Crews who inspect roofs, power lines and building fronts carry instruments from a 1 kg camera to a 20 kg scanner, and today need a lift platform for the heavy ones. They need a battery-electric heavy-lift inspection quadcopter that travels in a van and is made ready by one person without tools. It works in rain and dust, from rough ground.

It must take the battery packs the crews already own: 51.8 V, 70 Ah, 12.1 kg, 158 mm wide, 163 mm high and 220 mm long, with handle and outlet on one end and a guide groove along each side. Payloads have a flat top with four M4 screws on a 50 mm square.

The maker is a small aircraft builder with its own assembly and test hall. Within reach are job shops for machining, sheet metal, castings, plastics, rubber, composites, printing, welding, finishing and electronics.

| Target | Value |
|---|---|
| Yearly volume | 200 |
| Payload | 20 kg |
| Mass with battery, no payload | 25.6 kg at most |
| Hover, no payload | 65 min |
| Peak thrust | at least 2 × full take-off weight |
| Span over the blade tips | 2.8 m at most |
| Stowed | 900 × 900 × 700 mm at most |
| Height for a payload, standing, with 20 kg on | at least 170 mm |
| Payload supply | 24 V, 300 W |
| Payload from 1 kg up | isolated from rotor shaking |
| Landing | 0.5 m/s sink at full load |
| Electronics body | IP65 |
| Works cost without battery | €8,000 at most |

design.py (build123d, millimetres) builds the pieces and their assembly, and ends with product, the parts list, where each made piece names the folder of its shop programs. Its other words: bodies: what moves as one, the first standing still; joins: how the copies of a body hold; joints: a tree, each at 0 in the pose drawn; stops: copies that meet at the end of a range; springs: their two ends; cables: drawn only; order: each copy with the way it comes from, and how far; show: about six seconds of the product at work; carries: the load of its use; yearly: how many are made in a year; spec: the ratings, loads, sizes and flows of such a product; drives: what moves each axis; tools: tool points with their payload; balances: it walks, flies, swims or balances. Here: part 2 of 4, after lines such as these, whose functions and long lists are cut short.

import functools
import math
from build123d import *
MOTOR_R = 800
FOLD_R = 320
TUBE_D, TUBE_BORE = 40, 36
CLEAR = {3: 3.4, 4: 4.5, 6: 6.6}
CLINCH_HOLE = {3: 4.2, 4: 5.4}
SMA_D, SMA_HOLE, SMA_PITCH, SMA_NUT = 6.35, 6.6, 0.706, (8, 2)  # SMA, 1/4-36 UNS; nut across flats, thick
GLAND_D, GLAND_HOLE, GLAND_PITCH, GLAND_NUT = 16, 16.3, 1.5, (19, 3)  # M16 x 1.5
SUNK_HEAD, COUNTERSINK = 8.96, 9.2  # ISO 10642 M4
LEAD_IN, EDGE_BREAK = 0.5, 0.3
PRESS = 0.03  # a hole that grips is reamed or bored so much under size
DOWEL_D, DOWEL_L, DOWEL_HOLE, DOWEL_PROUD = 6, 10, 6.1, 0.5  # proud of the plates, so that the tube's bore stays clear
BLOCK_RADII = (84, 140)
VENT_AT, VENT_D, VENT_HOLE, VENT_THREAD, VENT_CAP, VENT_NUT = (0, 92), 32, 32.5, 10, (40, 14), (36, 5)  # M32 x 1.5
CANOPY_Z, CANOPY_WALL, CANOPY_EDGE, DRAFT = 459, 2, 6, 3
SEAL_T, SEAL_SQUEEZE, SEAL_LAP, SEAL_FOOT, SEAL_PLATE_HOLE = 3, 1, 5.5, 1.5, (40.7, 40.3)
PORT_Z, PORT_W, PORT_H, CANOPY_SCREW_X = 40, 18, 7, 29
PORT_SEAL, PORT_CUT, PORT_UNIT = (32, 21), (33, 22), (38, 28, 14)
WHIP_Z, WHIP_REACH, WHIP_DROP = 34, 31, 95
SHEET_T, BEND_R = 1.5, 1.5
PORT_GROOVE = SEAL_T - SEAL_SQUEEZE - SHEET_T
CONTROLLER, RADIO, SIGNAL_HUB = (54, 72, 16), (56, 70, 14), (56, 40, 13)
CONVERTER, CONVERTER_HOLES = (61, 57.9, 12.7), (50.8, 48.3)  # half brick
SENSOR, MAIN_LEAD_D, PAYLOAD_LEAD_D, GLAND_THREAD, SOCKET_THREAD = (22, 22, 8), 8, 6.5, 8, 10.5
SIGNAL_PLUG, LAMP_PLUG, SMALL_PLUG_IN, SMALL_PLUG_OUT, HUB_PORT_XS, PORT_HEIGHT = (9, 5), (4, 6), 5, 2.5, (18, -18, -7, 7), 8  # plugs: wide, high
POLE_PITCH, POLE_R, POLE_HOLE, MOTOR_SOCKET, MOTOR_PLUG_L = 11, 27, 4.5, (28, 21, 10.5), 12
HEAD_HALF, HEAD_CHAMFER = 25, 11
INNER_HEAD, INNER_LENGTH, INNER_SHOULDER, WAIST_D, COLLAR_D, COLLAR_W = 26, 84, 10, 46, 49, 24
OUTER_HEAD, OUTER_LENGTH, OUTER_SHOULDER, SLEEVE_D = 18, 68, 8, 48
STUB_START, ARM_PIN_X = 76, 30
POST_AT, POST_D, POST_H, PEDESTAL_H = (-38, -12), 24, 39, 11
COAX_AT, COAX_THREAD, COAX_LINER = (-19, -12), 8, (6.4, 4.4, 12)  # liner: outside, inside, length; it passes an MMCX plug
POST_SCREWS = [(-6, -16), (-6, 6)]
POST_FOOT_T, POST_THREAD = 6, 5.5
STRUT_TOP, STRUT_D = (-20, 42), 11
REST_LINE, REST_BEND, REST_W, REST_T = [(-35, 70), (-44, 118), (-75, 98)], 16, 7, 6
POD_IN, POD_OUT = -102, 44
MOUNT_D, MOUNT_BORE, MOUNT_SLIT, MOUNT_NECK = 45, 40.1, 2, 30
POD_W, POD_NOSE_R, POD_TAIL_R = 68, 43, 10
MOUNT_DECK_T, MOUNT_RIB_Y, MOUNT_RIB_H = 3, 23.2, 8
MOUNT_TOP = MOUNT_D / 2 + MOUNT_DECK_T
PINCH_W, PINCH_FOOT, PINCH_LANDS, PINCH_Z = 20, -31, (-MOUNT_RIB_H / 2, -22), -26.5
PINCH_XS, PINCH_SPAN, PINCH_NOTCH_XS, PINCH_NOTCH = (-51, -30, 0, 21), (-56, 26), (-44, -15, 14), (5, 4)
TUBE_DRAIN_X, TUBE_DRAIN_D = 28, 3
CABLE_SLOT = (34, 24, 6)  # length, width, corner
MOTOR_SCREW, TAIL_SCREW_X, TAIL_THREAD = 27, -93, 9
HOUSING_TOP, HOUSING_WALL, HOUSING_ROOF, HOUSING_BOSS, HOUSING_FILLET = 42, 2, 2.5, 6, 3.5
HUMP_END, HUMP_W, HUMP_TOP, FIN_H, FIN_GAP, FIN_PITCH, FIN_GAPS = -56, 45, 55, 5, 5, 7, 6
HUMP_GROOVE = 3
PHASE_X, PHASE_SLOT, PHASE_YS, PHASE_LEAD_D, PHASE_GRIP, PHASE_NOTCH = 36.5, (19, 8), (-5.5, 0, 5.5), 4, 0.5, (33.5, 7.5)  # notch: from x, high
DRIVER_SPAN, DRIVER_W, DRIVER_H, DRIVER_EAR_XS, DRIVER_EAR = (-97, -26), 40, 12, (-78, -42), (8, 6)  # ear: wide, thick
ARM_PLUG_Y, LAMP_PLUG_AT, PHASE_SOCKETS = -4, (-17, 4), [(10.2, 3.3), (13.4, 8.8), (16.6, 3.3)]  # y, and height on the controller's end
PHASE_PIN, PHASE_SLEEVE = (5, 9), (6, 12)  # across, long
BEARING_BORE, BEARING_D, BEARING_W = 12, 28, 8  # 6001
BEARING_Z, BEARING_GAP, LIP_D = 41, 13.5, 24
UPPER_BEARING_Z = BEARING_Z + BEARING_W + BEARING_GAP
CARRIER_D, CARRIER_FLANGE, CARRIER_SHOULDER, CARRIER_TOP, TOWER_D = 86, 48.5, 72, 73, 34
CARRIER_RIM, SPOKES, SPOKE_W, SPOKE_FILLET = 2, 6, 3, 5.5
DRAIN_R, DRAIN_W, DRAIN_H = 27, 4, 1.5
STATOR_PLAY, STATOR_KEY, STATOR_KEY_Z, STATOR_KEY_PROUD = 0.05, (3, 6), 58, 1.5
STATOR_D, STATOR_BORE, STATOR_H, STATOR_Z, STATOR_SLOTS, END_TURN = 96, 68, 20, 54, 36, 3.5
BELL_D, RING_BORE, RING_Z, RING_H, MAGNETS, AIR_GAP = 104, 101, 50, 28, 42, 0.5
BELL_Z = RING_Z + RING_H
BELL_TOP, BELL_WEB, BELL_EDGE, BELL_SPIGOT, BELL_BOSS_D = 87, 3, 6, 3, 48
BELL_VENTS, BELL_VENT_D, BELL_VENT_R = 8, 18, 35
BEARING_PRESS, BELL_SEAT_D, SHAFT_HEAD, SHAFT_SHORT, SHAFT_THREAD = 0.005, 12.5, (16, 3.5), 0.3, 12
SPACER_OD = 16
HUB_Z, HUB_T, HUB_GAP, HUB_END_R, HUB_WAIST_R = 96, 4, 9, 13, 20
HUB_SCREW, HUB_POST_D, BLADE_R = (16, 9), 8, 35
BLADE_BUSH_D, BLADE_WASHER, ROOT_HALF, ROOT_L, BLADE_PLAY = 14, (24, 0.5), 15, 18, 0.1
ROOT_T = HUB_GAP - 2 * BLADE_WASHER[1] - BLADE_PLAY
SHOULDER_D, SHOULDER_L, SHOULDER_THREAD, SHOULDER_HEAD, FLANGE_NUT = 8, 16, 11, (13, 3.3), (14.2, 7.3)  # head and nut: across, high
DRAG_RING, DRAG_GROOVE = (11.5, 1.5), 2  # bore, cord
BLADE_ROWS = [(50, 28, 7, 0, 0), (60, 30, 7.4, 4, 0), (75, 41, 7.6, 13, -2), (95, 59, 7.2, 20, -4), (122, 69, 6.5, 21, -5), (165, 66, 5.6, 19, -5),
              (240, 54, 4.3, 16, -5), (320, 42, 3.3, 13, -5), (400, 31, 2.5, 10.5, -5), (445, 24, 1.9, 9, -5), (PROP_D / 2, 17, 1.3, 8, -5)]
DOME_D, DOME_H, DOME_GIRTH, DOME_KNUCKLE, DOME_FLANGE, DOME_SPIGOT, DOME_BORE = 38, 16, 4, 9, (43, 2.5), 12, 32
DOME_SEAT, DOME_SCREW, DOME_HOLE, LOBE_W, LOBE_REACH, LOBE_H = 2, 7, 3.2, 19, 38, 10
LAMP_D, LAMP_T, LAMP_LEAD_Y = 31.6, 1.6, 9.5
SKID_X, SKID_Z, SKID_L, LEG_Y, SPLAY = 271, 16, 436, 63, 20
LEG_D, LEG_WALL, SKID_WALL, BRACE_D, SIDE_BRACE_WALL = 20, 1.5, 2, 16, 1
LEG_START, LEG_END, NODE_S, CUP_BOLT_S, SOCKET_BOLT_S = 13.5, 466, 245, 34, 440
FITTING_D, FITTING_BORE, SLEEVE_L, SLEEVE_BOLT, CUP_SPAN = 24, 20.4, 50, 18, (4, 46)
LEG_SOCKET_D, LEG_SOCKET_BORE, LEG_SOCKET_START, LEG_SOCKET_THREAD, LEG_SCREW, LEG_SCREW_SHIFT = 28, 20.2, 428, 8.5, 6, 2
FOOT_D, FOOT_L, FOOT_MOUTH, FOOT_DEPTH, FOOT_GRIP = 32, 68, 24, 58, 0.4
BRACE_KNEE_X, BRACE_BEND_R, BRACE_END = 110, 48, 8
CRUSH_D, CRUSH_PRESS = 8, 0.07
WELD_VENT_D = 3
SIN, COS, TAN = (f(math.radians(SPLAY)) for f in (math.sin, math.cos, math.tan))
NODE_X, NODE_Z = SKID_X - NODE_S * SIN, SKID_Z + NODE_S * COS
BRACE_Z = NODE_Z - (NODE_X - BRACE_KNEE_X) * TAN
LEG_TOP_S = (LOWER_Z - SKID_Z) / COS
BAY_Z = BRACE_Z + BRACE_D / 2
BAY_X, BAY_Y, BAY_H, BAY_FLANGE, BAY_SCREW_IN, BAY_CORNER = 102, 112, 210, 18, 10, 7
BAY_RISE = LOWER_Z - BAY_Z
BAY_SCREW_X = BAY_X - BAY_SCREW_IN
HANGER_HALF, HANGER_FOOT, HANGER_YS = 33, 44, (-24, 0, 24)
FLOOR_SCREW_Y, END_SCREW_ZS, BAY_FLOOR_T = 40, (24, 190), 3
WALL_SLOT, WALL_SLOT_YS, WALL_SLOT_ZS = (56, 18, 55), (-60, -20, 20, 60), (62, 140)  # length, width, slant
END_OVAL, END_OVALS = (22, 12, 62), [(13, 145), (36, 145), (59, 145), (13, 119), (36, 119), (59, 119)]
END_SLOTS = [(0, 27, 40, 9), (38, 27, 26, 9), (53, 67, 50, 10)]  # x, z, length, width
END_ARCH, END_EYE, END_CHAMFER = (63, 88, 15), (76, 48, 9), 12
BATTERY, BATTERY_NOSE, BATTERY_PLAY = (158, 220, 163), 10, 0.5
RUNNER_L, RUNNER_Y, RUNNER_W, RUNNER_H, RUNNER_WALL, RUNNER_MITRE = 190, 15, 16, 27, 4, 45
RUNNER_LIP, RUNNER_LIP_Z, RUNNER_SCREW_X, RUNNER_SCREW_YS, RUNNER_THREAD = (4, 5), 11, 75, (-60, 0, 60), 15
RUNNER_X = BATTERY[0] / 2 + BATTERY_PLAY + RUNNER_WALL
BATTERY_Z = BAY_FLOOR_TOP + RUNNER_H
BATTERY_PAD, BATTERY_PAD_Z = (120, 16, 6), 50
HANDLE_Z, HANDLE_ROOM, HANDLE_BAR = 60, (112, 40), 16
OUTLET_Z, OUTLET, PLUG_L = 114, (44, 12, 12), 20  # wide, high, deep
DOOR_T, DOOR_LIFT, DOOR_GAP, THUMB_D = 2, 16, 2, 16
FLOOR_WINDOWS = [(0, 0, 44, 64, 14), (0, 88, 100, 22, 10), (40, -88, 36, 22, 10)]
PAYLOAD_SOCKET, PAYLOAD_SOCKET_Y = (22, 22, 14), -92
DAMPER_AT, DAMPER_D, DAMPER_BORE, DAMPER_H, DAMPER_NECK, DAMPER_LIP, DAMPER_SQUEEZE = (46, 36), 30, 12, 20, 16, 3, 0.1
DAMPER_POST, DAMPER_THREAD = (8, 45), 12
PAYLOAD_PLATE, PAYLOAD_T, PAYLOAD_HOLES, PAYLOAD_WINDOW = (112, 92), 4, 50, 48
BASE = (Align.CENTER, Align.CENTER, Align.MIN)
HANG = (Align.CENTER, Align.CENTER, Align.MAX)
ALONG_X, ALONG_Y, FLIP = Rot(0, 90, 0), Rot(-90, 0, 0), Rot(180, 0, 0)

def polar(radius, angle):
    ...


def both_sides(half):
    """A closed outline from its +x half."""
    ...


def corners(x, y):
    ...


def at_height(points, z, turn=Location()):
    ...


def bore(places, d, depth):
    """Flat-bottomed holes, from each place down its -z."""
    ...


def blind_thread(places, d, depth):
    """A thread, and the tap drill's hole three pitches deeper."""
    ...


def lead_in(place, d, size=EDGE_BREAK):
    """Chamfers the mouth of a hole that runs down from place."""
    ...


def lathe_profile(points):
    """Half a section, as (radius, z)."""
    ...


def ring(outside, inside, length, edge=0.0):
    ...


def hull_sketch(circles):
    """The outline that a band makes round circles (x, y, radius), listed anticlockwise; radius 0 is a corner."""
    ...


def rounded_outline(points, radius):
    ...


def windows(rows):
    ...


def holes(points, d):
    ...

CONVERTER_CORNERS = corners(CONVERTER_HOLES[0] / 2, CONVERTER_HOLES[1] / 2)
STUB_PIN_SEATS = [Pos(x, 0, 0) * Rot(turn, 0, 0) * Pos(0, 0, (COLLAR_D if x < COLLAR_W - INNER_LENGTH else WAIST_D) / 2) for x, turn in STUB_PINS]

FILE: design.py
def make_antenna_bracket():
    """On the inner socket's top: a hollow pedestal for the antenna, and a springy prong that fends off the neighbour's folded arm."""
    root, (x, y) = REST_LINE[0], STRUT_TOP
    with BuildPart() as part:
        with BuildSketch():
            add(hull_sketch([(*POST_AT, POST_D / 2), (*POST_SCREWS[0], 5), (*POST_SCREWS[1], 5), (x, POST_SCREWS[1][1] + 6, 6)]))
            SlotCenterPoint((x, y / 2), STRUT_TOP, STRUT_D + 1)
            holes(POST_SCREWS, CLEAR[3])
        extrude(amount=POST_FOOT_T)
        with BuildSketch():
            add(hull_sketch([(*POST_AT, POST_D / 2), (*COAX_AT, 5.5)]))
        extrude(amount=PEDESTAL_H)
        with BuildSketch():
            add(hull_sketch([(*POST_AT, 6.5), (*COAX_AT, 3)]))
        extrude(amount=PEDESTAL_H - CANOPY_WALL, mode=Mode.SUBTRACT)
        bore([(*POST_AT, PEDESTAL_H)], SMA_HOLE, PEDESTAL_H)
        with Locations(COAX_AT):  # lines the coaxial lead's hole
            Cylinder(4, 1, align=BASE)
            Cylinder(COAX_LINER[0] / 2, COAX_LINER[2], align=HANG)
            Hole(COAX_LINER[1] / 2)
        with BuildSketch(), Locations(STRUT_TOP):
            Circle(STRUT_D / 2)
        with BuildSketch(Plane.XY.offset(REST_T / 2 - HEAD_HALF)), Locations(root):
            Circle(STRUT_D / 2)
        loft()
        with Locations((*root, -HEAD_HALF)):
            Cylinder(STRUT_D / 2, REST_T)
        with BuildSketch(Plane.XY.offset(-HEAD_HALF - REST_T / 2)):
            with BuildLine():
                FilletPolyline(*REST_LINE, radius=REST_BEND)
                offset(amount=REST_W / 2)
            make_face()
        extrude(amount=REST_T)
    return part.part


# ---------------------------------------------------------------- pod
def mount_section():
    """The motor mount's extruded section, as (y, z): a slit ring with pinch lugs below, a deck above, and a rib each side for the lamp's screws."""
    with BuildSketch() as sketch:
        Circle(MOUNT_D / 2)
        Rectangle(2 * MOUNT_RIB_Y, MOUNT_RIB_H)
        Rectangle(MOUNT_NECK, MOUNT_TOP, align=(Align.CENTER, Align.MIN))
        with Locations((0, MOUNT_TOP)):
            Rectangle(POD_W, MOUNT_DECK_T, align=(Align.CENTER, Align.MAX))
        Rectangle(PINCH_W, -PINCH_FOOT, align=(Align.CENTER, Align.MAX))
        Circle(MOUNT_BORE / 2, mode=Mode.SUBTRACT)
        Rectangle(MOUNT_SLIT, -PINCH_FOOT, align=(Align.CENTER, Align.MAX), mode=Mode.SUBTRACT)
    return sketch.sketch


def pod_plan(inset=0):
    with BuildSketch() as sketch:
        with Locations((POD_IN + inset, 0)):
            Rectangle(-POD_IN - inset, POD_W - 2 * inset, align=(Align.MIN, Align.CENTER))
        fillet(sketch.vertices().group_by(Axis.X)[0], POD_TAIL_R - inset)
        Circle(POD_NOSE_R - inset)
        Rectangle(4 * POD_IN, POD_W - 2 * inset, mode=Mode.INTERSECT)
    return sketch.sketch


MOTOR_SCREWS = corners(MOTOR_SCREW, MOTOR_SCREW)
TAIL_SCREWS = [(TAIL_SCREW_X, MOTOR_SCREW), (TAIL_SCREW_X, -MOTOR_SCREW)]
DRIVER_SCREWS = [(x, side * MOTOR_SCREW) for x in DRIVER_EAR_XS for side in (1, -1)]
DOME_SCREW_X = POD_OUT - DOME_SCREW


def make_motor_mount():
    with BuildPart() as part:
        extrude(Plane.YZ.offset(POD_IN) * mount_section(), amount=POD_OUT - POD_IN, dir=(1, 0, 0))
        with BuildSketch(Plane.XY.offset(MOUNT_TOP)):
            Rectangle(-3 * POD_IN, 2 * POD_W)
            add(pod_plan(), mode=Mode.SUBTRACT)
        extrude(amount=-MOUNT_DECK_T, mode=Mode.SUBTRACT)
        with BuildSketch(Plane.XY.offset(MOUNT_TOP)):
            RectangleRounded(*CABLE_SLOT)
        extrude(amount=-MOUNT_TOP, mode=Mode.SUBTRACT)
        bore([(*at, MOUNT_TOP) for at in MOTOR_SCREWS + TAIL_SCREWS], CLEAR[4], MOUNT_DECK_T)
        bore([(*at, MOUNT_TOP) for at in DRIVER_SCREWS], CLEAR[3], MOUNT_DECK_T)
        for x, z, side in zip(PINCH_SPAN, PINCH_LANDS, (Align.MAX, Align.MIN)):
            with Locations((x, 0, z)):
                Box(-POD_IN, POD_W, MOUNT_D, align=(side, Align.CENTER, Align.MAX), mode=Mode.SUBTRACT)
        with Locations(*((x, 0, PINCH_FOOT) for x in PINCH_NOTCH_XS)):
            Box(PINCH_NOTCH[0], POD_W, 2 * PINCH_NOTCH[1], mode=Mode.SUBTRACT)
        pinch = [Pos(x, PINCH_W / 2, PINCH_Z) * ALONG_Y for x in PINCH_XS]
        bore(pinch, 4, PINCH_W)
        bore(pinch, CLEAR[4], PINCH_W / 2)
        bore([Pos(DOME_SCREW_X, MOUNT_D) * ALONG_Y], 3, 2 * MOUNT_D)
    return part.part


def housing_room():
    """The pocket, with a boss left at each screw."""
    with BuildSketch() as sketch:
        add(pod_plan(HOUSING_WALL))
        holes(MOTOR_SCREWS + TAIL_SCREWS, 2 * HOUSING_BOSS)
        offset(amount=-HOUSING_FILLET)
        offset(amount=HOUSING_FILLET)
    return sketch.sketch


def hump_plan(inset=0, start=POD_IN):
    """The finned hump over the speed controller's capacitors."""
    with BuildSketch() as sketch:
        with Locations((start + inset, 0)):
            RectangleRounded(HUMP_END - start - 2 * inset, HUMP_W - 2 * inset, HOUSING_FILLET + HOUSING_WALL - inset, align=(Align.MIN, Align.CENTER))
    return sketch.sketch


def hump_room():
    return hump_plan(HOUSING_WALL, POD_IN + HUMP_GROOVE)


def phase_slot(grow=0.0):
    """The way for the motor's three leads through the housing's roof."""
    with BuildSketch() as sketch, Locations((PHASE_X, 0)):
        SlotOverall(*(size + 2 * grow for size in PHASE_SLOT), rotation=90)
    return sketch.sketch


FIN_GAP_YS = [(k - (FIN_GAPS - 1) / 2) * FIN_PITCH for k in range(FIN_GAPS)]
HUMP_ROOF_Z = HUMP_TOP - FIN_H - HOUSING_WALL


def make_pod_housing():
    """Covers the speed controller and carries the motor; its top holds the lower bearing in. Tipped up on its nose, it lays all the controller's plugs open."""
    with BuildPart() as part:
        extrude(Plane.XY.offset(MOUNT_TOP) * pod_plan(), amount=HOUSING_TOP - MOUNT_TOP)
        extrude(Plane.XY.offset(HOUSING_TOP) * hump_plan(), amount=HUMP_TOP - HOUSING_TOP)
        with Locations(*((0, y, HUMP_TOP) for y in FIN_GAP_YS)):
            Box(-3 * POD_IN, FIN_GAP, FIN_H, align=HANG, mode=Mode.SUBTRACT)
        extrude(Plane.XY.offset(MOUNT_TOP) * housing_room(), amount=HOUSING_TOP - HOUSING_ROOF - MOUNT_TOP, dir=(0, 0, 1), mode=Mode.SUBTRACT)
        extrude(Plane.XY.offset(MOUNT_TOP) * hump_room(), amount=HUMP_ROOF_Z - MOUNT_TOP, mode=Mode.SUBTRACT)
        with Locations((POD_IN, 0, HOUSING_TOP)):
            Box(2 * HUMP_GROOVE, POD_W, HUMP_GROOVE, align=BASE, mode=Mode.SUBTRACT)
        bore([(0, 0, HOUSING_TOP)], LIP_D, HOUSING_TOP)
        bore([(0, 0, HOUSING_TOP)], BEARING_D + 0.2, HOUSING_TOP - BEARING_Z)
        bore([(*at, HOUSING_TOP) for at in MOTOR_SCREWS], CLEAR[4], HOUSING_TOP)
        extrude(phase_slot(), amount=HOUSING_TOP, mode=Mode.SUBTRACT)
        blind_thread([Pos(*at, MOUNT_TOP) * FLIP for at in TAIL_SCREWS], 4, TAIL_THREAD)
    return part.part


def make_phase_seal():
    """Tight in the housing's slot and on the motor's leads, it keeps rain out and the leads off the metal."""
    with BuildPart() as part:
        with BuildSketch():
            add(phase_slot(PHASE_GRIP))
            holes([(PHASE_X, y) for y in PHASE_YS], PHASE_LEAD_D - PHASE_GRIP)
        extrude(amount=SEAL_T)
    return part.part


def carrier_outside():
    """The stator slips on and is bonded, so it doesn't squeeze the bearings."""
    seat = (STATOR_BORE - STATOR_PLAY) / 2
    return [(CARRIER_D / 2 - LEAD_IN, HOUSING_TOP), (CARRIER_D / 2, HOUSING_TOP + LEAD_IN), (CARRIER_D / 2, CARRIER_FLANGE), (CARRIER_SHOULDER / 2, CARRIER_FLANGE),
            (CARRIER_SHOULDER / 2, STATOR_Z), (seat, STATOR_Z), (seat, CARRIER_TOP - LEAD_IN), (seat - LEAD_IN, CARRIER_TOP)]


def carrier_bore():
    """One bore, K6, for both bearings; the lip at its top takes the thrust."""
    seat, lip = (BEARING_D - BEARING_PRESS) / 2, UPPER_BEARING_Z + BEARING_W
    return [(seat + LEAD_IN, HOUSING_TOP), (seat, HOUSING_TOP + LEAD_IN), (seat, lip), (LIP_D / 2, lip), (LIP_D / 2, CARRIER_TOP)]


def carrier_windows():
    with BuildSketch() as sketch:
        Circle(STATOR_BORE / 2 - CARRIER_RIM)
        Circle(TOWER_D / 2, mode=Mode.SUBTRACT)
        with PolarLocations(STATOR_BORE / 4, SPOKES):
            Rectangle(STATOR_BORE / 2, SPOKE_W, mode=Mode.SUBTRACT)
        fillet(sketch.vertices(), SPOKE_FILLET)
    return sketch.sketch


def lead_notch():
    """Lets the stator's leads pass the carrier's flange."""
    with BuildSketch() as sketch, Locations((PHASE_NOTCH[0], 0)):
        RectangleRounded(2 * PHASE_SLOT[1], PHASE_SLOT[0] + 2, PHASE_SLOT[1] / 2, align=(Align.MIN, Align.CENTER))
    return sketch.sketch


STATOR_KEY_SEAT = Pos(STATOR_BORE / 2, 0, STATOR_KEY_Z) * ALONG_X


def make_stator_carrier():
    """The grooves in its foot let rain out of the windows, and cooling air in."""
    with BuildPart() as part:
        revolve(lathe_profile(carrier_outside() + carrier_bore()[::-1]), Axis.Z)
        extrude(carrier_windows(), amount=CARRIER_TOP, both=True, mode=Mode.SUBTRACT)
        with Locations((0, 0, HOUSING_TOP)), PolarLocations(DRAIN_R, SPOKES, 180 / SPOKES):
            Box(CARRIER_D / 2, DRAIN_W, DRAIN_H, align=(Align.MIN, Align.CENTER, Align.MIN), mode=Mode.SUBTRACT)
        bore([(*at, CARRIER_FLANGE) for at in MOTOR_SCREWS], 4, CARRIER_FLANGE)
        extrude(lead_notch(), amount=HOUSING_TOP + PHASE_NOTCH[1], mode=Mode.SUBTRACT)
        bore([STATOR_KEY_SEAT], STATOR_KEY[0], STATOR_KEY[1] - STATOR_KEY_PROUD)
    return part.part


HUB_SCREWS = corners(*HUB_SCREW)
BELL_VENT_POINTS = [polar(BELL_VENT_R, 360 * k / BELL_VENTS) for k in range(BELL_VENTS)]
BELL_UNDER = BELL_TOP - BELL_WEB
BELL_BORE, BELL_SPIGOT_D = BELL_SEAT_D - PRESS, RING_BORE - 0.06


def make_bell():
    spigot = BELL_SPIGOT_D / 2
    with BuildPart() as part:
        with BuildSketch(Plane.XZ) as section:
            Polygon((BELL_BORE / 2, BELL_UNDER), (STATOR_D / 2, BELL_UNDER), (STATOR_D / 2, BELL_Z - BELL_SPIGOT), (spigot - 0.3, BELL_Z - BELL_SPIGOT), (spigot, BELL_Z - BELL_SPIGOT + 0.3),
                    (spigot, BELL_Z), (BELL_D / 2, BELL_Z), (BELL_D / 2, BELL_TOP), (BELL_BOSS_D / 2, BELL_TOP), (BELL_BOSS_D / 2, HUB_Z - 1), (BELL_BOSS_D / 2 - 1, HUB_Z),
                    (BELL_BORE / 2 + LEAD_IN, HUB_Z), (BELL_BORE / 2, HUB_Z - LEAD_IN), align=None)
            fillet(section.vertices().group_by(Axis.X)[-1].sort_by(Axis.Y)[-1], BELL_EDGE)
        revolve(axis=Axis.Z)
        bore([(*at, HUB_Z) for at in BELL_VENT_POINTS], BELL_VENT_D, HUB_Z - BELL_UNDER)
        bore([(*at, HUB_Z) for at in HUB_SCREWS], 4, HUB_Z - BELL_UNDER)
    return part.part


def shaft_points():
    """The bearings' seat is k5 and passes the bell freely; the step above it is tight in the bell, and the head is the hub's pilot."""
    r, seat, tip, head_r, top = (BEARING_BORE + BEARING_PRESS) / 2, BELL_SEAT_D / 2, BEARING_Z + SHAFT_SHORT, SHAFT_HEAD[0] / 2, HUB_Z + SHAFT_HEAD[1]
    return [(0, tip), (r - LEAD_IN, tip), (r, tip + LEAD_IN), (r, BELL_UNDER), (seat, BELL_UNDER + 1), (seat, HUB_Z - 1.5), (seat - 0.3, HUB_Z - 1.5), (seat - 0.3, HUB_Z), (head_r, HUB_Z),
            (head_r, top - LEAD_IN), (head_r - LEAD_IN, top), (0, top)]


def make_shaft():
    with BuildPart() as part:
        revolve(lathe_profile(shaft_points()), Axis.Z)
        blind_thread([Pos(0, 0, BEARING_Z + SHAFT_SHORT) * FLIP], 5, SHAFT_THREAD)
    return part.part


SHAFT_SPACER = (SPACER_OD, BEARING_BORE + 0.1, BEARING_GAP, 0.3)  # outside, inside, length, edge
BEARING_SPACER = (BEARING_D - 0.2, LIP_D, BEARING_GAP, 0.3)
HUB_POST = (HUB_POST_D, 4.2, HUB_GAP, 0.3)
BLADE_BUSH = (BLADE_BUSH_D - 0.05, SHOULDER_D + 0.1, HUB_GAP, 0.3)
SLEEVE = (FITTING_D, FITTING_BORE, SLEEVE_L, 0.4)
CRUSH_TUBE = (CRUSH_D + CRUSH_PRESS, CLEAR[4], BRACE_D, 0.3)


def make_shaft_spacer():
    return ring(*SHAFT_SPACER)


def make_bearing_spacer():
    return ring(*BEARING_SPACER)


def make_hub_post():
    return ring(*HUB_POST)


def make_blade_bush():
    """Clamped hard between the hub plates. The blade turns on it, and the O-ring in its groove, squeezed by a sixth, holds a folded blade."""
    with BuildPart() as part:
        add(ring(*BLADE_BUSH))
        with BuildSketch(Plane.XZ), Locations((DRAG_RING[0] / 2, HUB_GAP / 2)):
            Rectangle(DRAG_RING[1], DRAG_GROOVE, align=(Align.MIN, Align.CENTER))
        revolve(axis=Axis.Z, mode=Mode.SUBTRACT)
    return part.part


def hub_plan():
    return hull_sketch([(BLADE_R, 0, HUB_END_R), (0, 0, HUB_WAIST_R), (-BLADE_R, 0, HUB_END_R), (0, 0, HUB_WAIST_R)])


def make_hub_plate():
    """The plain shoulder of each blade screw bears in both plates: 67 MPa at most under a blade's 3.2 kN."""
    with BuildPart() as part:
        with BuildSketch():
            add(hub_plan())
            holes([(0, 0)], SHAFT_HEAD[0] + 0.1)
            holes([(BLADE_R, 0), (-BLADE_R, 0)], SHOULDER_D)
            holes(HUB_SCREWS, 4.2)
        extrude(amount=HUB_T)
    return part.part


def dome_section(inset, skirt):
    """Half a section: the points of skirt, from the axis outward, under a flattened crown that lies so far inside the dome's skin."""
    flat, rise = DOME_D / 2 - DOME_KNUCKLE, DOME_H - DOME_GIRTH
    crown = (flat ** 2 + rise ** 2 - DOME_KNUCKLE ** 2) / (2 * (rise - DOME_KNUCKLE))
    with BuildSketch(Plane.YZ) as section:
        with BuildLine():
            Polyline((0, DOME_H - inset), *skirt, (DOME_D / 2 - inset, DOME_GIRTH))
            knuckle = CenterArc((flat, DOME_GIRTH), DOME_KNUCKLE - inset, 0, math.degrees(math.atan2(crown - rise, flat)))
            TangentArc(knuckle @ 1, (0, DOME_H - inset), tangent=knuckle % 1)
        make_face()
    return section.sketch


def dome_moulding():
    """Its spigot enters the arm tube; the lobe throws light to the ground."""
    spigot, flange_r, flange_h = (TUBE_BORE - 0.2) / 2, DOME_FLANGE[0] / 2, DOME_FLANGE[1]
    outer, inner, slope = DOME_D / 2, DOME_BORE / 2 - 0.7, math.tan(math.radians(1))
    with BuildPart() as part:
        revolve(dome_section(0, [(0, -DOME_SPIGOT), (spigot - slope * DOME_SPIGOT, -DOME_SPIGOT), (spigot, 0), (flange_r, 0), (flange_r - 0.1, flange_h), (outer + 0.05, flange_h)]), Axis.Z)
        with BuildSketch():
            SlotCenterPoint((LOBE_REACH - LOBE_W, 0), (LOBE_REACH - LOBE_W / 2, 0), LOBE_W)
        extrude(amount=LOBE_H, taper=3)
        room = [(0, -DOME_SPIGOT), (DOME_BORE / 2 + slope * (DOME_SPIGOT - DOME_SEAT), -DOME_SPIGOT), (DOME_BORE / 2, -DOME_SEAT), (inner, -DOME_SEAT)]
        revolve(dome_section(outer - inner + 0.1, room), Axis.Z, mode=Mode.SUBTRACT)
        with BuildSketch():
            SlotCenterPoint((LOBE_REACH - LOBE_W, 0), (LOBE_REACH - LOBE_W / 2, 0), LOBE_W - 5)
            Circle(inner + 2.5, mode=Mode.SUBTRACT)
            fillet(vertices().group_by(Axis.X)[0], 1.5)
        extrude(amount=LOBE_H - 2.5, taper=3, mode=Mode.SUBTRACT)
        fillet(part.faces().filter_by(Axis.Z).filter_by_position(Axis.Z, LOBE_H - 2.6, LOBE_H - 2.4).edges(), 0.8)
    return part.part


def make_light_dome():
    with BuildPart() as part:
        add(dome_moulding())
        bore([Pos(0, DOME_D, -DOME_SCREW) * ALONG_Y], DOME_HOLE, 2 * DOME_D)
    return part.part


def make_lamp_board():
    with BuildPart() as part:
        Cylinder(LAMP_D / 2, LAMP_T, align=BASE)
    return part.part


# ---------------------------------------------------------------- landing gear
def cross_hole(z, length=2 * LEG_D, turn=ALONG_X):
    with Locations(Pos(0, 0, z) * turn):
        Cylinder(CLEAR[4] / 2, length, mode=Mode.SUBTRACT)


LEG_HOLES = [(CUP_BOLT_S, ALONG_X), (NODE_S + SLEEVE_BOLT, ALONG_Y), (SOCKET_BOLT_S, ALONG_Y)]  # the upper two lie on the neutral axis of a landing
SKID_HOLES = [side * (LEG_Y + SLEEVE_BOLT) for side in (1, -1)]


def make_leg():
    with BuildPart() as part:
        with Locations((0, 0, LEG_START)):
            add(ring(LEG_D, LEG_D - 2 * LEG_WALL, LEG_END - LEG_START))
        for s, turn in LEG_HOLES:
            cross_hole(s, turn=turn)
    return part.part


def make_skid():
    with BuildPart() as part:
        with Locations((0, 0, -SKID_L / 2)):
            add(ring(LEG_D, LEG_D - 2 * SKID_WALL, SKID_L))
        for z in SKID_HOLES:
            cross_hole(z)
    return part.part


def make_sleeve():
    """Round a skid, or round a leg where the braces meet it."""
    with BuildPart() as part:
        with Locations((0, 0, -SLEEVE_L / 2)):
            add(ring(*SLEEVE))
        cross_hole(SLEEVE_BOLT)
    return part.part


def make_leg_cup():
    """Notched to sit on a sleeve."""
    with BuildPart() as part:
        with Locations((0, 0, CUP_SPAN[0])):
            add(ring(FITTING_D, FITTING_BORE, CUP_SPAN[1] - CUP_SPAN[0], SLEEVE[3]))
        with Locations(ALONG_Y):
            Cylinder(FITTING_D / 2, SLEEVE_L, mode=Mode.SUBTRACT)
        cross_hole(CUP_BOLT_S)
    return part.part


def make_side_brace():
    """The sleeves close both its ends; the hole in its underside vents it for welding, and drains it."""
    with BuildPart() as part:
        with Locations((0, 0, BRACE_END - LEG_Y)):
            add(ring(BRACE_D, BRACE_D - 2 * SIDE_BRACE_WALL, 2 * (LEG_Y - BRACE_END)))
        with Locations(*(Pos(0, 0, side * LEG_Y) * ALONG_Y for side in (1, -1))):
            Cylinder(FITTING_D / 2, SLEEVE_L, mode=Mode.SUBTRACT)
        bore([Pos(0, BRACE_D / 2) * ALONG_Y], WELD_VENT_D, BRACE_D / 2)
    return part.part


BRACE_NODES = [Pos(side * NODE_X, 0, NODE_Z - BRACE_Z) * Rot(0, -side * SPLAY, 0) for side in (1, -1)]
BRACE_TIP = (NODE_X - BRACE_END * COS, 0, NODE_Z - BRACE_Z - BRACE_END * SIN)

CROSS_BRACE_WALL = 1.5


def make_cross_brace():
    """Dips under the bay, and meets each leg squarely."""
    with BuildPart() as part:
        with BuildLine() as path:
            FilletPolyline((-BRACE_TIP[0], *BRACE_TIP[1:]), (-BRACE_KNEE_X, 0, 0), (BRACE_KNEE_X, 0, 0), BRACE_TIP, radius=BRACE_BEND_R)
        with BuildSketch(Plane(BRACE_TIP, z_dir=(COS, 0, SIN))):
            Circle(BRACE_D / 2)
            Circle(BRACE_D / 2 - CROSS_BRACE_WALL, mode=Mode.SUBTRACT)
        sweep(path=path.wire())
        with Locations(*BRACE_NODES):
            Cylinder(FITTING_D / 2, SLEEVE_L, mode=Mode.SUBTRACT)
        bore([(side * BAY_SCREW_X, 0, BRACE_D) for side in (1, -1)], CRUSH_D, 2 * BRACE_D)
    return part.part


def make_crush_tube():
    """Pressed through a cross brace, it takes the squeeze of the bay's screw."""
    return ring(*CRUSH_TUBE)


LEG_SOCKET_TOP = Pos(0, 0, LEG_TOP_S - LEG_SOCKET_START) * Rot(0, SPLAY, 0)
LEG_SOCKET_SCREWS = [LEG_SOCKET_TOP * Pos(x + LEG_SCREW_SHIFT, y) for x, y in corners(LEG_SCREW, LEG_SCREW)]


def make_leg_socket():
    depth = LEG_END - LEG_SOCKET_START
    with BuildPart() as part:
        revolve(lathe_profile([(0, depth), (LEG_SOCKET_BORE / 2, depth), (LEG_SOCKET_BORE / 2, LEAD_IN), (LEG_SOCKET_BORE / 2 + LEAD_IN, 0), (LEG_SOCKET_D / 2, 0),
                               (LEG_SOCKET_D / 2, 2 * depth), (0, 2 * depth)]), Axis.Z)
        split(bisect_by=Plane(LEG_SOCKET_TOP), keep=Keep.BOTTOM)
        blind_thread(LEG_SOCKET_SCREWS, 4, LEG_SOCKET_THREAD)
        cross_hole(SOCKET_BOLT_S - LEG_SOCKET_START, turn=ALONG_Y)
    return part.part


def foot_outline():
    """Half the section of a foot's outside."""
    ball = FOOT_L - FOOT_D / 2
    with BuildSketch(Plane.XZ) as section:
        with BuildLine():
            Polyline((0, FOOT_L), (0, 0), (FOOT_MOUTH / 2, 0))
            Spline((FOOT_MOUTH / 2, 0), (FOOT_D / 2, ball), tangents=((0.15, 1), (0, 1)))
            RadiusArc((FOOT_D / 2, ball), (0, FOOT_L), -FOOT_D / 2)
        make_face()
    return section.sketch


def make_foot():
    with BuildPart() as part:
        revolve(foot_outline(), Axis.Z)
        bore([FLIP], LEG_D - FOOT_GRIP, FOOT_DEPTH)
    return part.part


# ---------------------------------------------------------------- battery bay
KNEE = BEND_R + SHEET_T
WALL_WEB = both_sides([(BAY_Y - BAY_CORNER, KNEE), (BAY_Y - KNEE, BAY_CORNER), (BAY_Y - KNEE, BAY_H - BAY_CORNER), (BAY_Y - BAY_CORNER - KNEE, BAY_H), (HANGER_FOOT, BAY_H), (HANGER_HALF, BAY_RISE - KNEE)])
# middle of the bend, way out of the web, half length, and holes as (place along, diameter)
END_MID = BAY_H / 2
WALL_FLANGES = [((0, KNEE), 270, BAY_Y - BAY_CORNER, [(side * y, CLEAR[4]) for y in (LEG_Y, FLOOR_SCREW_Y) for side in (1, -1)] + [(y, 7) for y in HANGER_YS]),
                ((0, BAY_RISE - KNEE), 90, HANGER_HALF, [(y, CLEAR[4]) for y in HANGER_YS]),
                ((BAY_Y - KNEE, END_MID), 0, END_MID - BAY_CORNER, [(z - END_MID, CLINCH_HOLE[4]) for z in END_SCREW_ZS]),
                ((KNEE - BAY_Y, END_MID), 180, END_MID - BAY_CORNER, [(END_MID - z, CLINCH_HOLE[4]) for z in END_SCREW_ZS])]


def wall_web():
    with BuildSketch() as sketch:
        Polygon(*WALL_WEB, align=None)
        with Locations(*((y, z) for y in WALL_SLOT_YS for z in WALL_SLOT_ZS)):
            SlotOverall(*WALL_SLOT[:2], rotation=WALL_SLOT[2], mode=Mode.SUBTRACT)
    return sketch.sketch


def flange(half, flange_holes):
    """Bent up from a web's edge that runs along y at x = 0."""
    with BuildPart() as part:
        with BuildSketch(Plane.XZ):
            with BuildLine():
                bend = CenterArc((0, KNEE), KNEE - SHEET_T / 2, -90, 90)
                Line(bend @ 1, (KNEE - SHEET_T / 2, BAY_FLANGE))
            trace(line_width=SHEET_T)
        extrude(amount=half, both=True)
        for along, d in flange_holes:
            bore([Pos(KNEE, along, BAY_SCREW_IN) * ALONG_X], d, SHEET_T)
    return part.part


def make_bay_wall():
    with BuildPart() as part:
        extrude(wall_web(), amount=SHEET_T, dir=(0, 0, 1))
        for middle, way, half, flange_holes in WALL_FLANGES:
            add(Pos(*middle) * Rot(0, 0, way) * flange(half, flange_holes))
    return part.part


END_SCREWS = [(side * BAY_SCREW_X, z) for side in (1, -1) for z in END_SCREW_ZS]


def end_outline():
    return rounded_outline(both_sides([(BAY_X - END_CHAMFER, 0), (BAY_X, END_CHAMFER), (BAY_X, BAY_H)]), 3)


def make_bay_end():
    with BuildPart() as part:
        with BuildSketch():
            add(end_outline())
            holes(END_SCREWS, CLEAR[4])
            for side in (1, -1):
                with Locations(*((side * x, z) for x, z in END_OVALS)):
                    SlotOverall(*END_OVAL[:2], rotation=side * END_OVAL[2], mode=Mode.SUBTRACT)
                for x, z, length, width in END_SLOTS:
                    with Locations((side * x, z)):
                        SlotOverall(length, width, mode=Mode.SUBTRACT)
                with BuildLine():
                    arch = CenterArc((side * END_ARCH[0], END_ARCH[1]), END_ARCH[2], 0, 180)
                    Line(arch @ 1, arch @ 0)
                make_face(mode=Mode.SUBTRACT)
                holes([(side * END_EYE[0], END_EYE[1])], END_EYE[2])
        extrude(amount=SHEET_T)
    return part.part


PLUG_BODY = (OUTLET[0] + 4, OUTLET[1] + 4)


def make_bay_door():
    """Hooks down over the four thumb screws, which stay in. The plug goes in last, from outside, and then keeps the door from lifting"""
    seat, gap = BATTERY_Z - BAY_Z, THUMB_D + 1
    with BuildPart() as part:
        with BuildSketch():
            add(end_outline())
            for x, z in END_SCREWS:
                with Locations((x + math.copysign(gap / 2, x), z - DOOR_LIFT)):
                    RectangleRounded(2 * gap, gap, 3, mode=Mode.SUBTRACT)
                SlotCenterPoint((x, z - DOOR_LIFT / 2), (x, z), CLEAR[4], mode=Mode.SUBTRACT)
            windows([(0, seat + HANDLE_Z - DOOR_LIFT / 2, HANDLE_ROOM[0] + 2 * (HANDLE_BAR + DOOR_GAP), HANDLE_BAR + DOOR_LIFT + 2 * DOOR_GAP, 5)])
            with Locations((0, seat + OUTLET_Z - PLUG_BODY[1] / 2 - DOOR_GAP)):
                RectangleRounded(PLUG_BODY[0] + 4 * DOOR_GAP, BAY_H, 5, align=(Align.CENTER, Align.MIN), mode=Mode.SUBTRACT)
            fillet(vertices().group_by(Axis.Y)[-1].filter_by_position(Axis.X, -BAY_X / 2, BAY_X / 2), 5)
        extrude(amount=DOOR_T)
    return part.part


BRACE_SCREWS, FLOOR_SCREWS, DAMPERS = corners(BAY_SCREW_X, LEG_Y), corners(BAY_SCREW_X, FLOOR_SCREW_Y), corners(*DAMPER_AT)
RUNNER_SCREWS = [(side * RUNNER_SCREW_X, RUNNER_Y + y) for side in (1, -1) for y in RUNNER_SCREW_YS]


def make_bay_floor():
    """It bears on the walls only where the screws and the cross braces are."""
    with BuildPart() as part:
        with BuildSketch():
            RectangleRounded(2 * (BAY_X - KNEE), 2 * (LEG_Y + BAY_SCREW_IN), 3)
            RectangleRounded(2 * RUNNER_X, 2 * BAY_Y - 2, 3)
            holes(BRACE_SCREWS + FLOOR_SCREWS, CLINCH_HOLE[4])
            holes(RUNNER_SCREWS, CLEAR[4])
            holes(DAMPERS, DAMPER_NECK)
            holes([(0, PAYLOAD_SOCKET_Y)], GLAND_HOLE)
            windows(FLOOR_WINDOWS)
        extrude(amount=BAY_FLOOR_T)
    return part.part


def runner_section():
    """(x, z) from the outer face's foot: the pack slides on the step, along the wall and under the lip."""
    lip_x, lip_z = -RUNNER_WALL - RUNNER_LIP[0], RUNNER_H + RUNNER_LIP_Z
    return [(0, 0), (0, lip_z + RUNNER_LIP[1]), (lip_x, lip_z + RUNNER_LIP[1]), (lip_x, lip_z), (-RUNNER_WALL, lip_z), (-RUNNER_WALL, RUNNER_H), (-RUNNER_W, RUNNER_H), (-RUNNER_W, 0)]


RUNNER_HOLES = [(RUNNER_SCREW_X - RUNNER_X, y) for y in RUNNER_SCREW_YS]


def make_runner():
    """Its mitred ends lead the pack in; 25 N draw the pack along."""
    back = RUNNER_W * math.tan(math.radians(RUNNER_MITRE))
    with BuildPart() as part:
        with BuildSketch(Plane.XZ):
            Polygon(*runner_section(), align=None)
        extrude(amount=RUNNER_L / 2, both=True)
        with BuildSketch():
            Polygon((0, -RUNNER_L / 2), (0, RUNNER_L / 2), (-RUNNER_W, RUNNER_L / 2 - back), (-RUNNER_W, back - RUNNER_L / 2), align=None)
        extrude(amount=2 * RUNNER_H, mode=Mode.INTERSECT)
        blind_thread(at_height(RUNNER_HOLES, 0, FLIP), 4, RUNNER_THREAD)
    return part.part


def make_battery_pad():
    """On the front end; the door presses the pack a third of the way into it."""
    with BuildPart() as part:
        with BuildSketch():
            RectangleRounded(*BATTERY_PAD[:2], 4)
        extrude(amount=BATTERY_PAD[2])
    return part.part


PAYLOAD_NUTS = corners(PAYLOAD_HOLES / 2, PAYLOAD_HOLES / 2)


def make_payload_plate():
    """Its flat underside lies 8 mm below the cross braces, and a payload is screwed to it from below, into four M4 clinch nuts.
    It hangs on four posts, whose washers rest on the gel and can't pass the floor."""
    with BuildPart() as part:
        with BuildSketch():
            RectangleRounded(*PAYLOAD_PLATE, 10)
            holes(DAMPERS, CLEAR[4])
            holes(PAYLOAD_NUTS, CLINCH_HOLE[4])
            holes([(0, 0)], PAYLOAD_WINDOW)
        extrude(amount=PAYLOAD_T)
        with Locations(*at_height(DAMPERS, 0, FLIP)):
            CounterSinkHole(CLEAR[4] / 2, COUNTERSINK / 2, PAYLOAD_T, 90)
    return part.part


# ---------------------------------------------------------------- bought parts
def cap_screw(d, length):
    """ISO 4762."""
    head, key = {3: (5.5, 2.5), 4: (7, 3)}[d]
    with BuildPart() as part:
        revolve(lathe_profile([(0, -length), (0.38 * d, -length), (d / 2, 0.12 * d - length), (d / 2, 0), (head / 2, 0), (head / 2, 0.9 * d), (0.45 * head, d), (0, d)]), Axis.Z)
        with BuildSketch(Plane.XY.offset(d)):
            RegularPolygon(key / 2, 6, major_radius=False)
        extrude(amount=-0.55 * d, mode=Mode.SUBTRACT)
    return part.part


def button_screw(d, length):
    """ISO 7380."""
    head, key = {3: (5.7, 2), 4: (7.6, 2.5), 5: (9.5, 3), 6: (10.5, 4)}[d]
    high = 0.55 * d
    with BuildPart() as part:
        with BuildSketch(Plane.XZ):
            with BuildLine():
                Polyline((0.65 * key, high), (0, high), (0, -length), (0.38 * d, -length), (d / 2, 0.12 * d - length), (d / 2, 0), (head / 2, 0), (head / 2, 0.15 * high))
                RadiusArc((head / 2, 0.15 * high), (0.65 * key, high), -0.6 * head)
            make_face()
        revolve(axis=Axis.Z)
        with BuildSketch(Plane.XY.offset(high)):
            RegularPolygon(key / 2, 6, major_radius=False)
        extrude(amount=-0.6 * high, mode=Mode.SUBTRACT)
    return part.part


def sunk_screw(length):
    """ISO 10642 M4."""
    with BuildPart() as part:
        revolve(lathe_profile([(0, -length), (1.6, -length), (2, 0.4 - length), (2, 2 - SUNK_HEAD / 2), (SUNK_HEAD / 2, 0), (0, 0)]), Axis.Z)
        with BuildSketch():
            RegularPolygon(1.25, 6, major_radius=False)
        extrude(amount=-1.8, mode=Mode.SUBTRACT)
    return part.part


def make_blade_screw():
    """Low-head shoulder screw; its shoulder ends 1 mm short of the nut, which clamps plates and bush. Two full threads stand past the nut's locking crown."""
    (head, high), r, tip = SHOULDER_HEAD, (SHOULDER_D - 0.03) / 2, -SHOULDER_L - SHOULDER_THREAD
    with BuildPart() as part:
        revolve(lathe_profile([(0, tip), (2.4, tip), (3, tip + 0.6), (3, -SHOULDER_L), (r - 0.2, -SHOULDER_L), (r, 0.2 - SHOULDER_L), (r, 0), (head / 2, 0), (head / 2, high - 1), (head / 2 - 1, high),
                               (0, high)]), Axis.Z)
        with BuildSketch(Plane.XY.offset(high)):
            RegularPolygon(2, 6, major_radius=False)
        extrude(amount=-2.5, mode=Mode.SUBTRACT)
    return part.part


def make_blade_nut():
    """DIN 6927 M6."""
    with BuildPart() as part:
        with BuildSketch():
            RegularPolygon(5, 6, major_radius=False)
        extrude(amount=FLANGE_NUT[1])
        Cylinder(FLANGE_NUT[0] / 2, 1.1, align=BASE)
        Hole(3)
    return part.part


def o_ring(inside, cord):
    with BuildPart() as part:
        Torus((inside + cord) / 2, cord / 2)
    return part.part


def locknut(d):
    """ISO 10511."""
    flats, body, high = {4: (7, 3.2, 5), 6: (10, 5.2, 7)}[d]
    with BuildPart() as part:
        with BuildSketch():
            RegularPolygon(flats / 2, 6, major_radius=False)
        extrude(amount=body)
        Cylinder(0.46 * flats, high, align=BASE)
        Hole(d / 2)
    return part.part


def clinch_nut(d):
    outside, high = {3: (6.3, 1.5), 4: (7.9, 2)}[d]
    with BuildPart() as part:
        Cylinder(outside / 2, high, align=BASE)
        Cylinder(CLINCH_HOLE[d] / 2, 0.9, align=HANG)
        Hole(d / 2)
    return part.part


def make_thumb_screw():
    """DIN 653."""
    with BuildPart() as part:
        Cylinder(THUMB_D / 2, 3.5, align=BASE)
        chamfer(part.edges().filter_by(GeomType.CIRCLE), 0.4)
        Cylinder(2, 8, align=HANG)
    return part.part


def rod(d, length, align=BASE):
    with BuildPart() as part:
        Cylinder(d / 2, length, align=align)
        chamfer(part.edges().filter_by(GeomType.CIRCLE), 0.1 * d)
    return part.part


def hexagon(flats, length, thread_d):
    """A plain nut, or a standoff that is tapped right through."""
    with BuildPart() as part:
        with BuildSketch():
            RegularPolygon(flats / 2, 6, major_radius=False)
            Circle(thread_d / 2, mode=Mode.SUBTRACT)
        extrude(amount=length)
    return part.part


def make_stub_tube():
    with BuildPart() as part:
        with BuildSketch(Plane.YZ.offset(STUB_START - FOLD_R)):
            Circle(TUBE_D / 2)
            Circle(TUBE_BORE / 2, mode=Mode.SUBTRACT)
        extrude(amount=FOLD_R - INNER_SHOULDER - STUB_START)
        bore(STUB_PIN_SEATS, 4.1, TUBE_D / 4)
        bore([(r - FOLD_R, 0, TUBE_D) for r in BLOCK_RADII], DOWEL_D + 0.1, 2 * TUBE_D)
        bore([(*COAX_AT, TUBE_D)], COAX_THREAD + 0.2, TUBE_D)
    return part.part


def make_arm_tube():
    """The cable slot and the drain lie under the motor, where the tube carries no bending."""
    motor = MOTOR_R - FOLD_R
    with BuildPart() as part:
        with BuildSketch(Plane.YZ.offset(OUTER_SHOULDER)):
            Circle(TUBE_D / 2)
            Circle(TUBE_BORE / 2, mode=Mode.SUBTRACT)
        extrude(amount=motor + POD_OUT - OUTER_SHOULDER)
        with BuildSketch():
            with Locations((motor, 0)):
                RectangleRounded(*CABLE_SLOT)
        extrude(amount=TUBE_D, mode=Mode.SUBTRACT)
        bore([(ARM_PIN_X, 0, 0)], 4.1, TUBE_D)
        bore([(motor + TUBE_DRAIN_X, 0, 0)], TUBE_DRAIN_D, TUBE_D)
        bore([Pos(motor + DOME_SCREW_X, TUBE_D) * ALONG_Y], DOME_HOLE, 2 * TUBE_D)
    return part.part


def make_stator():
    """The winding ends in three flexible leads."""
    yoke = 37.5
    with BuildPart() as part:
        with BuildSketch():
            Circle(STATOR_D / 2)
            Circle(STATOR_BORE / 2, mode=Mode.SUBTRACT)
            with PolarLocations(yoke, STATOR_SLOTS, 180 / STATOR_SLOTS):
                Rectangle(STATOR_D / 4, 1, align=(Align.MIN, Align.CENTER), mode=Mode.SUBTRACT)
            Rectangle(STATOR_BORE / 2 + STATOR_KEY_PROUD + 0.3, STATOR_KEY[0] + 0.1, align=(Align.MIN, Align.CENTER), mode=Mode.SUBTRACT)
        extrude(amount=STATOR_H)
        with Locations((0, 0, STATOR_H / 2)), PolarLocations(yoke, STATOR_SLOTS):
            Box(9, 5, STATOR_H + 2 * END_TURN, align=(Align.MIN, Align.CENTER, Align.CENTER))
    return part.part


def make_magnet_ring():
    with BuildPart() as part:
        with BuildSketch(Plane.XY.offset(STATOR_Z - RING_Z)):
            with PolarLocations(STATOR_D / 2 + AIR_GAP, MAGNETS):
                Rectangle(2.5, 6, align=(Align.MIN, Align.CENTER))
        extrude(amount=STATOR_H)
        add(ring(BELL_D, RING_BORE, RING_H))
    return part.part


DRIVER_END = Pos(DRIVER_SPAN[1], 0, 0)
ARM_PLUG_SEAT = DRIVER_END * Pos(0, ARM_PLUG_Y, DRIVER_H / 2)
LAMP_PLUG_SEAT = DRIVER_END * Pos(0, *LAMP_PLUG_AT)
PHASE_PLUG_SEATS = [DRIVER_END * Pos(0, *at) * ALONG_X for at in PHASE_SOCKETS]


def make_speed_controller():
    """Screwed down on the mount by four tapped ears, over thermal paste. All its sockets are in its outer end."""
    start, end = DRIVER_SPAN
    with BuildPart() as part:
        with BuildSketch():
            with Locations((start, 0)):
                Rectangle(end - start, DRIVER_W, align=(Align.MIN, Align.CENTER))
            fillet(vertices().group_by(Axis.X)[0], 5)
        extrude(amount=DRIVER_H)
        with BuildSketch(), Locations(*((x, 0) for x in DRIVER_EAR_XS)):
            SlotCenterToCenter(2 * MOTOR_SCREW, DRIVER_EAR[0], rotation=90)
        extrude(amount=DRIVER_EAR[1])
        bore(at_height(DRIVER_SCREWS, DRIVER_EAR[1]), 3, DRIVER_EAR[1])
        with Locations(*(Pos(start + 19, y, DRIVER_H + 3) * ALONG_X for y in (-12.5, 0, 12.5))):
            Cylinder(6, 32)
        extrude(ARM_PLUG_SEAT * plug_key(1), amount=10, dir=(-1, 0, 0), mode=Mode.SUBTRACT)
        extrude(LAMP_PLUG_SEAT * small_key(LAMP_PLUG), amount=SMALL_PLUG_IN, dir=(-1, 0, 0), mode=Mode.SUBTRACT)
        bore(PHASE_PLUG_SEATS, PHASE_PIN[0], PHASE_PIN[1] + 1)
    return part.part


def make_phase_plug():
    with BuildPart() as part:
        Cylinder(PHASE_SLEEVE[0] / 2, PHASE_SLEEVE[1], align=BASE)
        Cylinder(PHASE_PIN[0] / 2 + 0.02, PHASE_PIN[1], align=HANG)
        chamfer(part.edges().sort_by(Axis.Z)[0], 1)
    return part.part


def small_key(size, grow=0.0):
    """A latching plug's keyed outline: one corner is cut."""
    with BuildSketch(Plane.YZ) as sketch:
        Rectangle(size[0] + grow, size[1] + grow)
        chamfer(sketch.vertices().group_by(Axis.X)[0].sort_by(Axis.Y)[0], 1.2)
    return sketch.sketch


def small_plug(size):
    """From its socket's mouth; it goes in along -x."""
    with BuildPart() as part:
        extrude(Pos(-SMALL_PLUG_IN, 0, 0) * small_key(size, 0.04), amount=SMALL_PLUG_IN + SMALL_PLUG_OUT, dir=(1, 0, 0))
    return part.part


def aerofoil(radius, chord, thick, twist, height, spin):
    """A cambered section across the blade; the leading edge is toward +y on an anticlockwise rotor."""
    plane = Plane((radius - BLADE_R, 0, height), x_dir=(0, *polar(1, spin * twist)), z_dir=(1, 0, 0))
    blunt = max(0, 1 - twist / 13) if radius < 100 else 0
    points = []
    for k in range(20):
        t = 2 * math.pi * k / 20
        u = (1 - math.cos(t)) / 2
        half = thick / 2 * math.sin(t) * (blunt + (1 - blunt) * (1.35 - u) / 0.96)
        points.append(plane.from_local_coords((spin * chord * (0.5 - u), half + (1 - blunt) * 0.12 * chord * u * (1 - u) - (1 - blunt) * 0.02 * chord)))
    return Face(Wire([Edge.make_spline(points, periodic=True, parameters=list(range(21)))]))


def make_blade(spin):
    with BuildPart() as part:
        loft([aerofoil(*row, spin) for row in BLADE_ROWS])
        with BuildSketch():
            Circle(ROOT_HALF)
            Rectangle(ROOT_L, 2 * ROOT_HALF, align=(Align.MIN, Align.CENTER))
        extrude(amount=ROOT_T / 2, both=True)
        Hole(BLADE_BUSH_D / 2)
        lead_in(Pos(0, 0, -ROOT_T / 2) * FLIP, BLADE_BUSH_D, LEAD_IN)
    return part.part


SMA_BODY, SMA_THREAD = 8, 9


def make_sma_jack():
    """Right-angle SMA bulkhead jack; z = 0 is the back of the panel."""
    with BuildPart() as part:
        Box(SMA_BODY, SMA_BODY, SMA_BODY - 1, align=HANG)
        Cylinder(SMA_D / 2, SMA_THREAD, align=BASE)
    return part.part


def make_rtk_antenna():
    with BuildPart() as part:
        Cylinder(POST_D / 2, POST_H, align=BASE)
        fillet(part.edges().sort_by(Axis.Z)[-1], 2)
        bore([FLIP], SMA_NUT[0] + 3, SMA_NUT[1] + 0.2)
        bore([FLIP], SMA_D, SMA_THREAD)
    return part.part


def make_whip():
    """Elbow antenna; its blade hangs plumb from the leaning wall."""
    with BuildPart() as part:
        Cylinder(5, 14, align=BASE)
        Cylinder(4, WHIP_REACH, align=BASE)
        with Locations(Pos(0, 0, WHIP_REACH) * Rot(90 + DRAFT, 0, 0) * Pos(0, 0, -6)):
            Cone(6, 4, WHIP_DROP + 6, align=BASE)
        bore([FLIP], SMA_D, SMA_THREAD)
    return part.part


def module(size, corner=4):
    with BuildPart() as part:
        with BuildSketch():
            RectangleRounded(size[0], size[1], corner)
        extrude(amount=size[2])
        chamfer(part.edges().group_by(Axis.Z)[-1], 1)
    return part.part


def make_radio():
    with BuildPart() as part:
        add(module(RADIO))
        with Locations((0, 10, RADIO[2])):
            Box(36, 36, 7, align=BASE)
        with BuildSketch(Plane.XY.offset(RADIO[2] + 7)), Locations((0, 10)):
            Circle(16)
            Circle(7, mode=Mode.SUBTRACT)
            with PolarLocations(0, 3):
                Rectangle(36, 3, mode=Mode.SUBTRACT)
        extrude(amount=-5, mode=Mode.SUBTRACT)
    return part.part


HUB_PORTS = [Pos(x, -SIGNAL_HUB[1] / 2, PORT_HEIGHT) * Rot(0, 0, -90) for x in HUB_PORT_XS]


def make_signal_hub():
    with BuildPart() as part:
        add(module(SIGNAL_HUB))
        for port in HUB_PORTS:
            extrude(port * small_key(SIGNAL_PLUG), amount=SMALL_PLUG_IN, dir=(0, 1, 0), mode=Mode.SUBTRACT)
    return part.part


def make_port():
    """A panel unit; its nose lies behind the canopy's slot."""
    with BuildPart() as part:
        Box(*PORT_UNIT, align=HANG)
        with BuildSketch():
            SlotOverall(*PORT_CUT)
        extrude(amount=-PORT_GROOVE, mode=Mode.SUBTRACT)
        with BuildSketch(Plane.XY.offset(-PORT_GROOVE)):
            SlotOverall(PORT_W - 0.4, PORT_H - 0.4)
        extrude(amount=PORT_GROOVE + SHEET_T)
    return part.part


def plug_key(inset):
    """The motor plug's keyed outline: two corners are cut."""
    with BuildSketch(Plane.YZ) as sketch:
        Rectangle(MOTOR_SOCKET[1] - 2 * inset, MOTOR_SOCKET[2] - 2 * inset)
        chamfer(sketch.vertices().group_by(Axis.X)[0], 2.5)
    return sketch.sketch


def make_motor_socket():
    """From its mouth, along -x."""
    with BuildPart() as part:
        extrude(plug_key(0), amount=-MOTOR_SOCKET[0])
        extrude(plug_key(1), amount=-10, mode=Mode.SUBTRACT)
    return part.part


def make_motor_plug():
    with BuildPart() as part:
        extrude(plug_key(0), amount=MOTOR_PLUG_L)
        extrude(plug_key(0.98), amount=-9.5)
    return part.part


def make_gland():
    with BuildPart() as part:
        with BuildSketch(Plane.XZ) as section:
            Polygon((0, -GLAND_THREAD), (GLAND_D / 2, -GLAND_THREAD), (GLAND_D / 2, 0), (7.6, 0), (7.6, 5.5), (10.6, 5.5), (10.6, 25), (0, 25), align=None)
            fillet(section.vertices().group_by(Axis.Y)[-1].sort_by(Axis.X)[-1], 5)
        revolve(axis=Axis.Z)
        with BuildSketch():
            RegularPolygon(GLAND_NUT[0] / 2, 6, major_radius=False)
        extrude(amount=3.5)
        Hole(MAIN_LEAD_D / 2 + 0.1)
    return part.part


def make_vent():
    """Air passes six windows under its cap, and then a membrane that stops water and dust."""
    cap, high = VENT_CAP
    with BuildPart() as part:
        with BuildSketch():
            RegularPolygon(VENT_NUT[0] / 2, 6, major_radius=False)
        extrude(amount=VENT_NUT[1])
        Cylinder(VENT_D / 2, VENT_THREAD, align=HANG)
        with Locations((0, 0, VENT_NUT[1])):
            Cylinder(cap / 2, high - VENT_NUT[1], align=BASE)
        fillet(part.edges().sort_by(Axis.Z)[-1], 2)
        bore([(0, 0, VENT_NUT[1] + 1)], VENT_D - 6, 2 * high)
        with Locations((0, 0, high - 5)), PolarLocations(0, 3):
            Box(2 * cap, 10, 4, mode=Mode.SUBTRACT)
    return part.part


def make_current_sensor():
    with BuildPart() as part:
        add(module(SENSOR))
        Hole(5)
    return part.part


def make_converter():
    with BuildPart() as part:
        add(module(CONVERTER, 2))
        bore([(*at, CONVERTER[2]) for at in CONVERTER_CORNERS], 3, CONVERTER[2])
    return part.part


def make_payload_socket():
    with BuildPart() as part:
        add(module(PAYLOAD_SOCKET, 3))
        Cylinder(GLAND_D / 2, SOCKET_THREAD, align=HANG)
        bore([Pos(0, 0, -SOCKET_THREAD) * FLIP], GLAND_D - 4, 8)
    return part.part


def outlet_key(grow=0.0):
    """The battery plug's keyed outline: two corners are cut."""
    with BuildSketch() as sketch:
        Rectangle(OUTLET[0] + grow, OUTLET[1] + grow)
        chamfer(sketch.vertices().group_by(Axis.X)[0], 3)
    return sketch.sketch


def make_battery():
    """From the foot of its rear face, which has the handle and the outlet; a groove in each side takes a runner's lip."""
    half, length = BATTERY[0] / 2, BATTERY[1]
    with BuildPart() as part:
        Box(*BATTERY, align=(Align.CENTER, Align.MAX, Align.MIN))
        nose = part.edges().group_by(Axis.Y)[0]
        chamfer(nose - nose.sort_by(Axis.Z)[-1:], BATTERY_NOSE)
        with Locations(*((side * half, -length / 2, RUNNER_LIP_Z - BATTERY_PLAY) for side in (1, -1))):
            Box(2 * RUNNER_LIP[0], length, RUNNER_LIP[1] + 3 * BATTERY_PLAY, align=BASE, mode=Mode.SUBTRACT)
        with BuildSketch(Plane.XY.offset(HANDLE_Z)):
            RectangleRounded(HANDLE_ROOM[0] + 2 * HANDLE_BAR, 2 * (HANDLE_ROOM[1] + HANDLE_BAR), 1.5 * HANDLE_BAR)
            RectangleRounded(HANDLE_ROOM[0], 2 * HANDLE_ROOM[1], HANDLE_BAR / 2, mode=Mode.SUBTRACT)
        extrude(amount=HANDLE_BAR / 2, both=True)
        extrude(Pos(0, 0, OUTLET_Z) * ALONG_Y * outlet_key(), amount=OUTLET[2], dir=(0, -1, 0), mode=Mode.SUBTRACT)
    return part.part


def make_battery_plug():
    with BuildPart() as part:
        Box(*PLUG_BODY, PLUG_L, align=BASE)
        fillet(part.edges().filter_by(Axis.Z), 3)
        extrude(outlet_key(0.04), amount=0.5 - OUTLET[2])
    return part.part


def make_damper():
    """Its neck sits in the floor's hole and its lip grips the post."""
    with BuildPart() as part:
        Cylinder(DAMPER_D / 2, DAMPER_H, align=BASE)
        Cylinder(DAMPER_NECK / 2 + 0.1, BAY_FLOOR_T, align=HANG)
        Hole(DAMPER_POST[0] / 2 - 0.1)
        bore([(0, 0, DAMPER_H - DAMPER_LIP)], DAMPER_BORE, 2 * DAMPER_H)
    return part.part


def make_damper_post():
    with BuildPart() as part:
        Cylinder(DAMPER_POST[0] / 2, DAMPER_POST[1], align=BASE)
        chamfer(part.edges().filter_by(GeomType.CIRCLE), EDGE_BREAK)
        blind_thread([Pos(0, 0, DAMPER_POST[1]), FLIP], 4, DAMPER_THREAD)
    return part.part
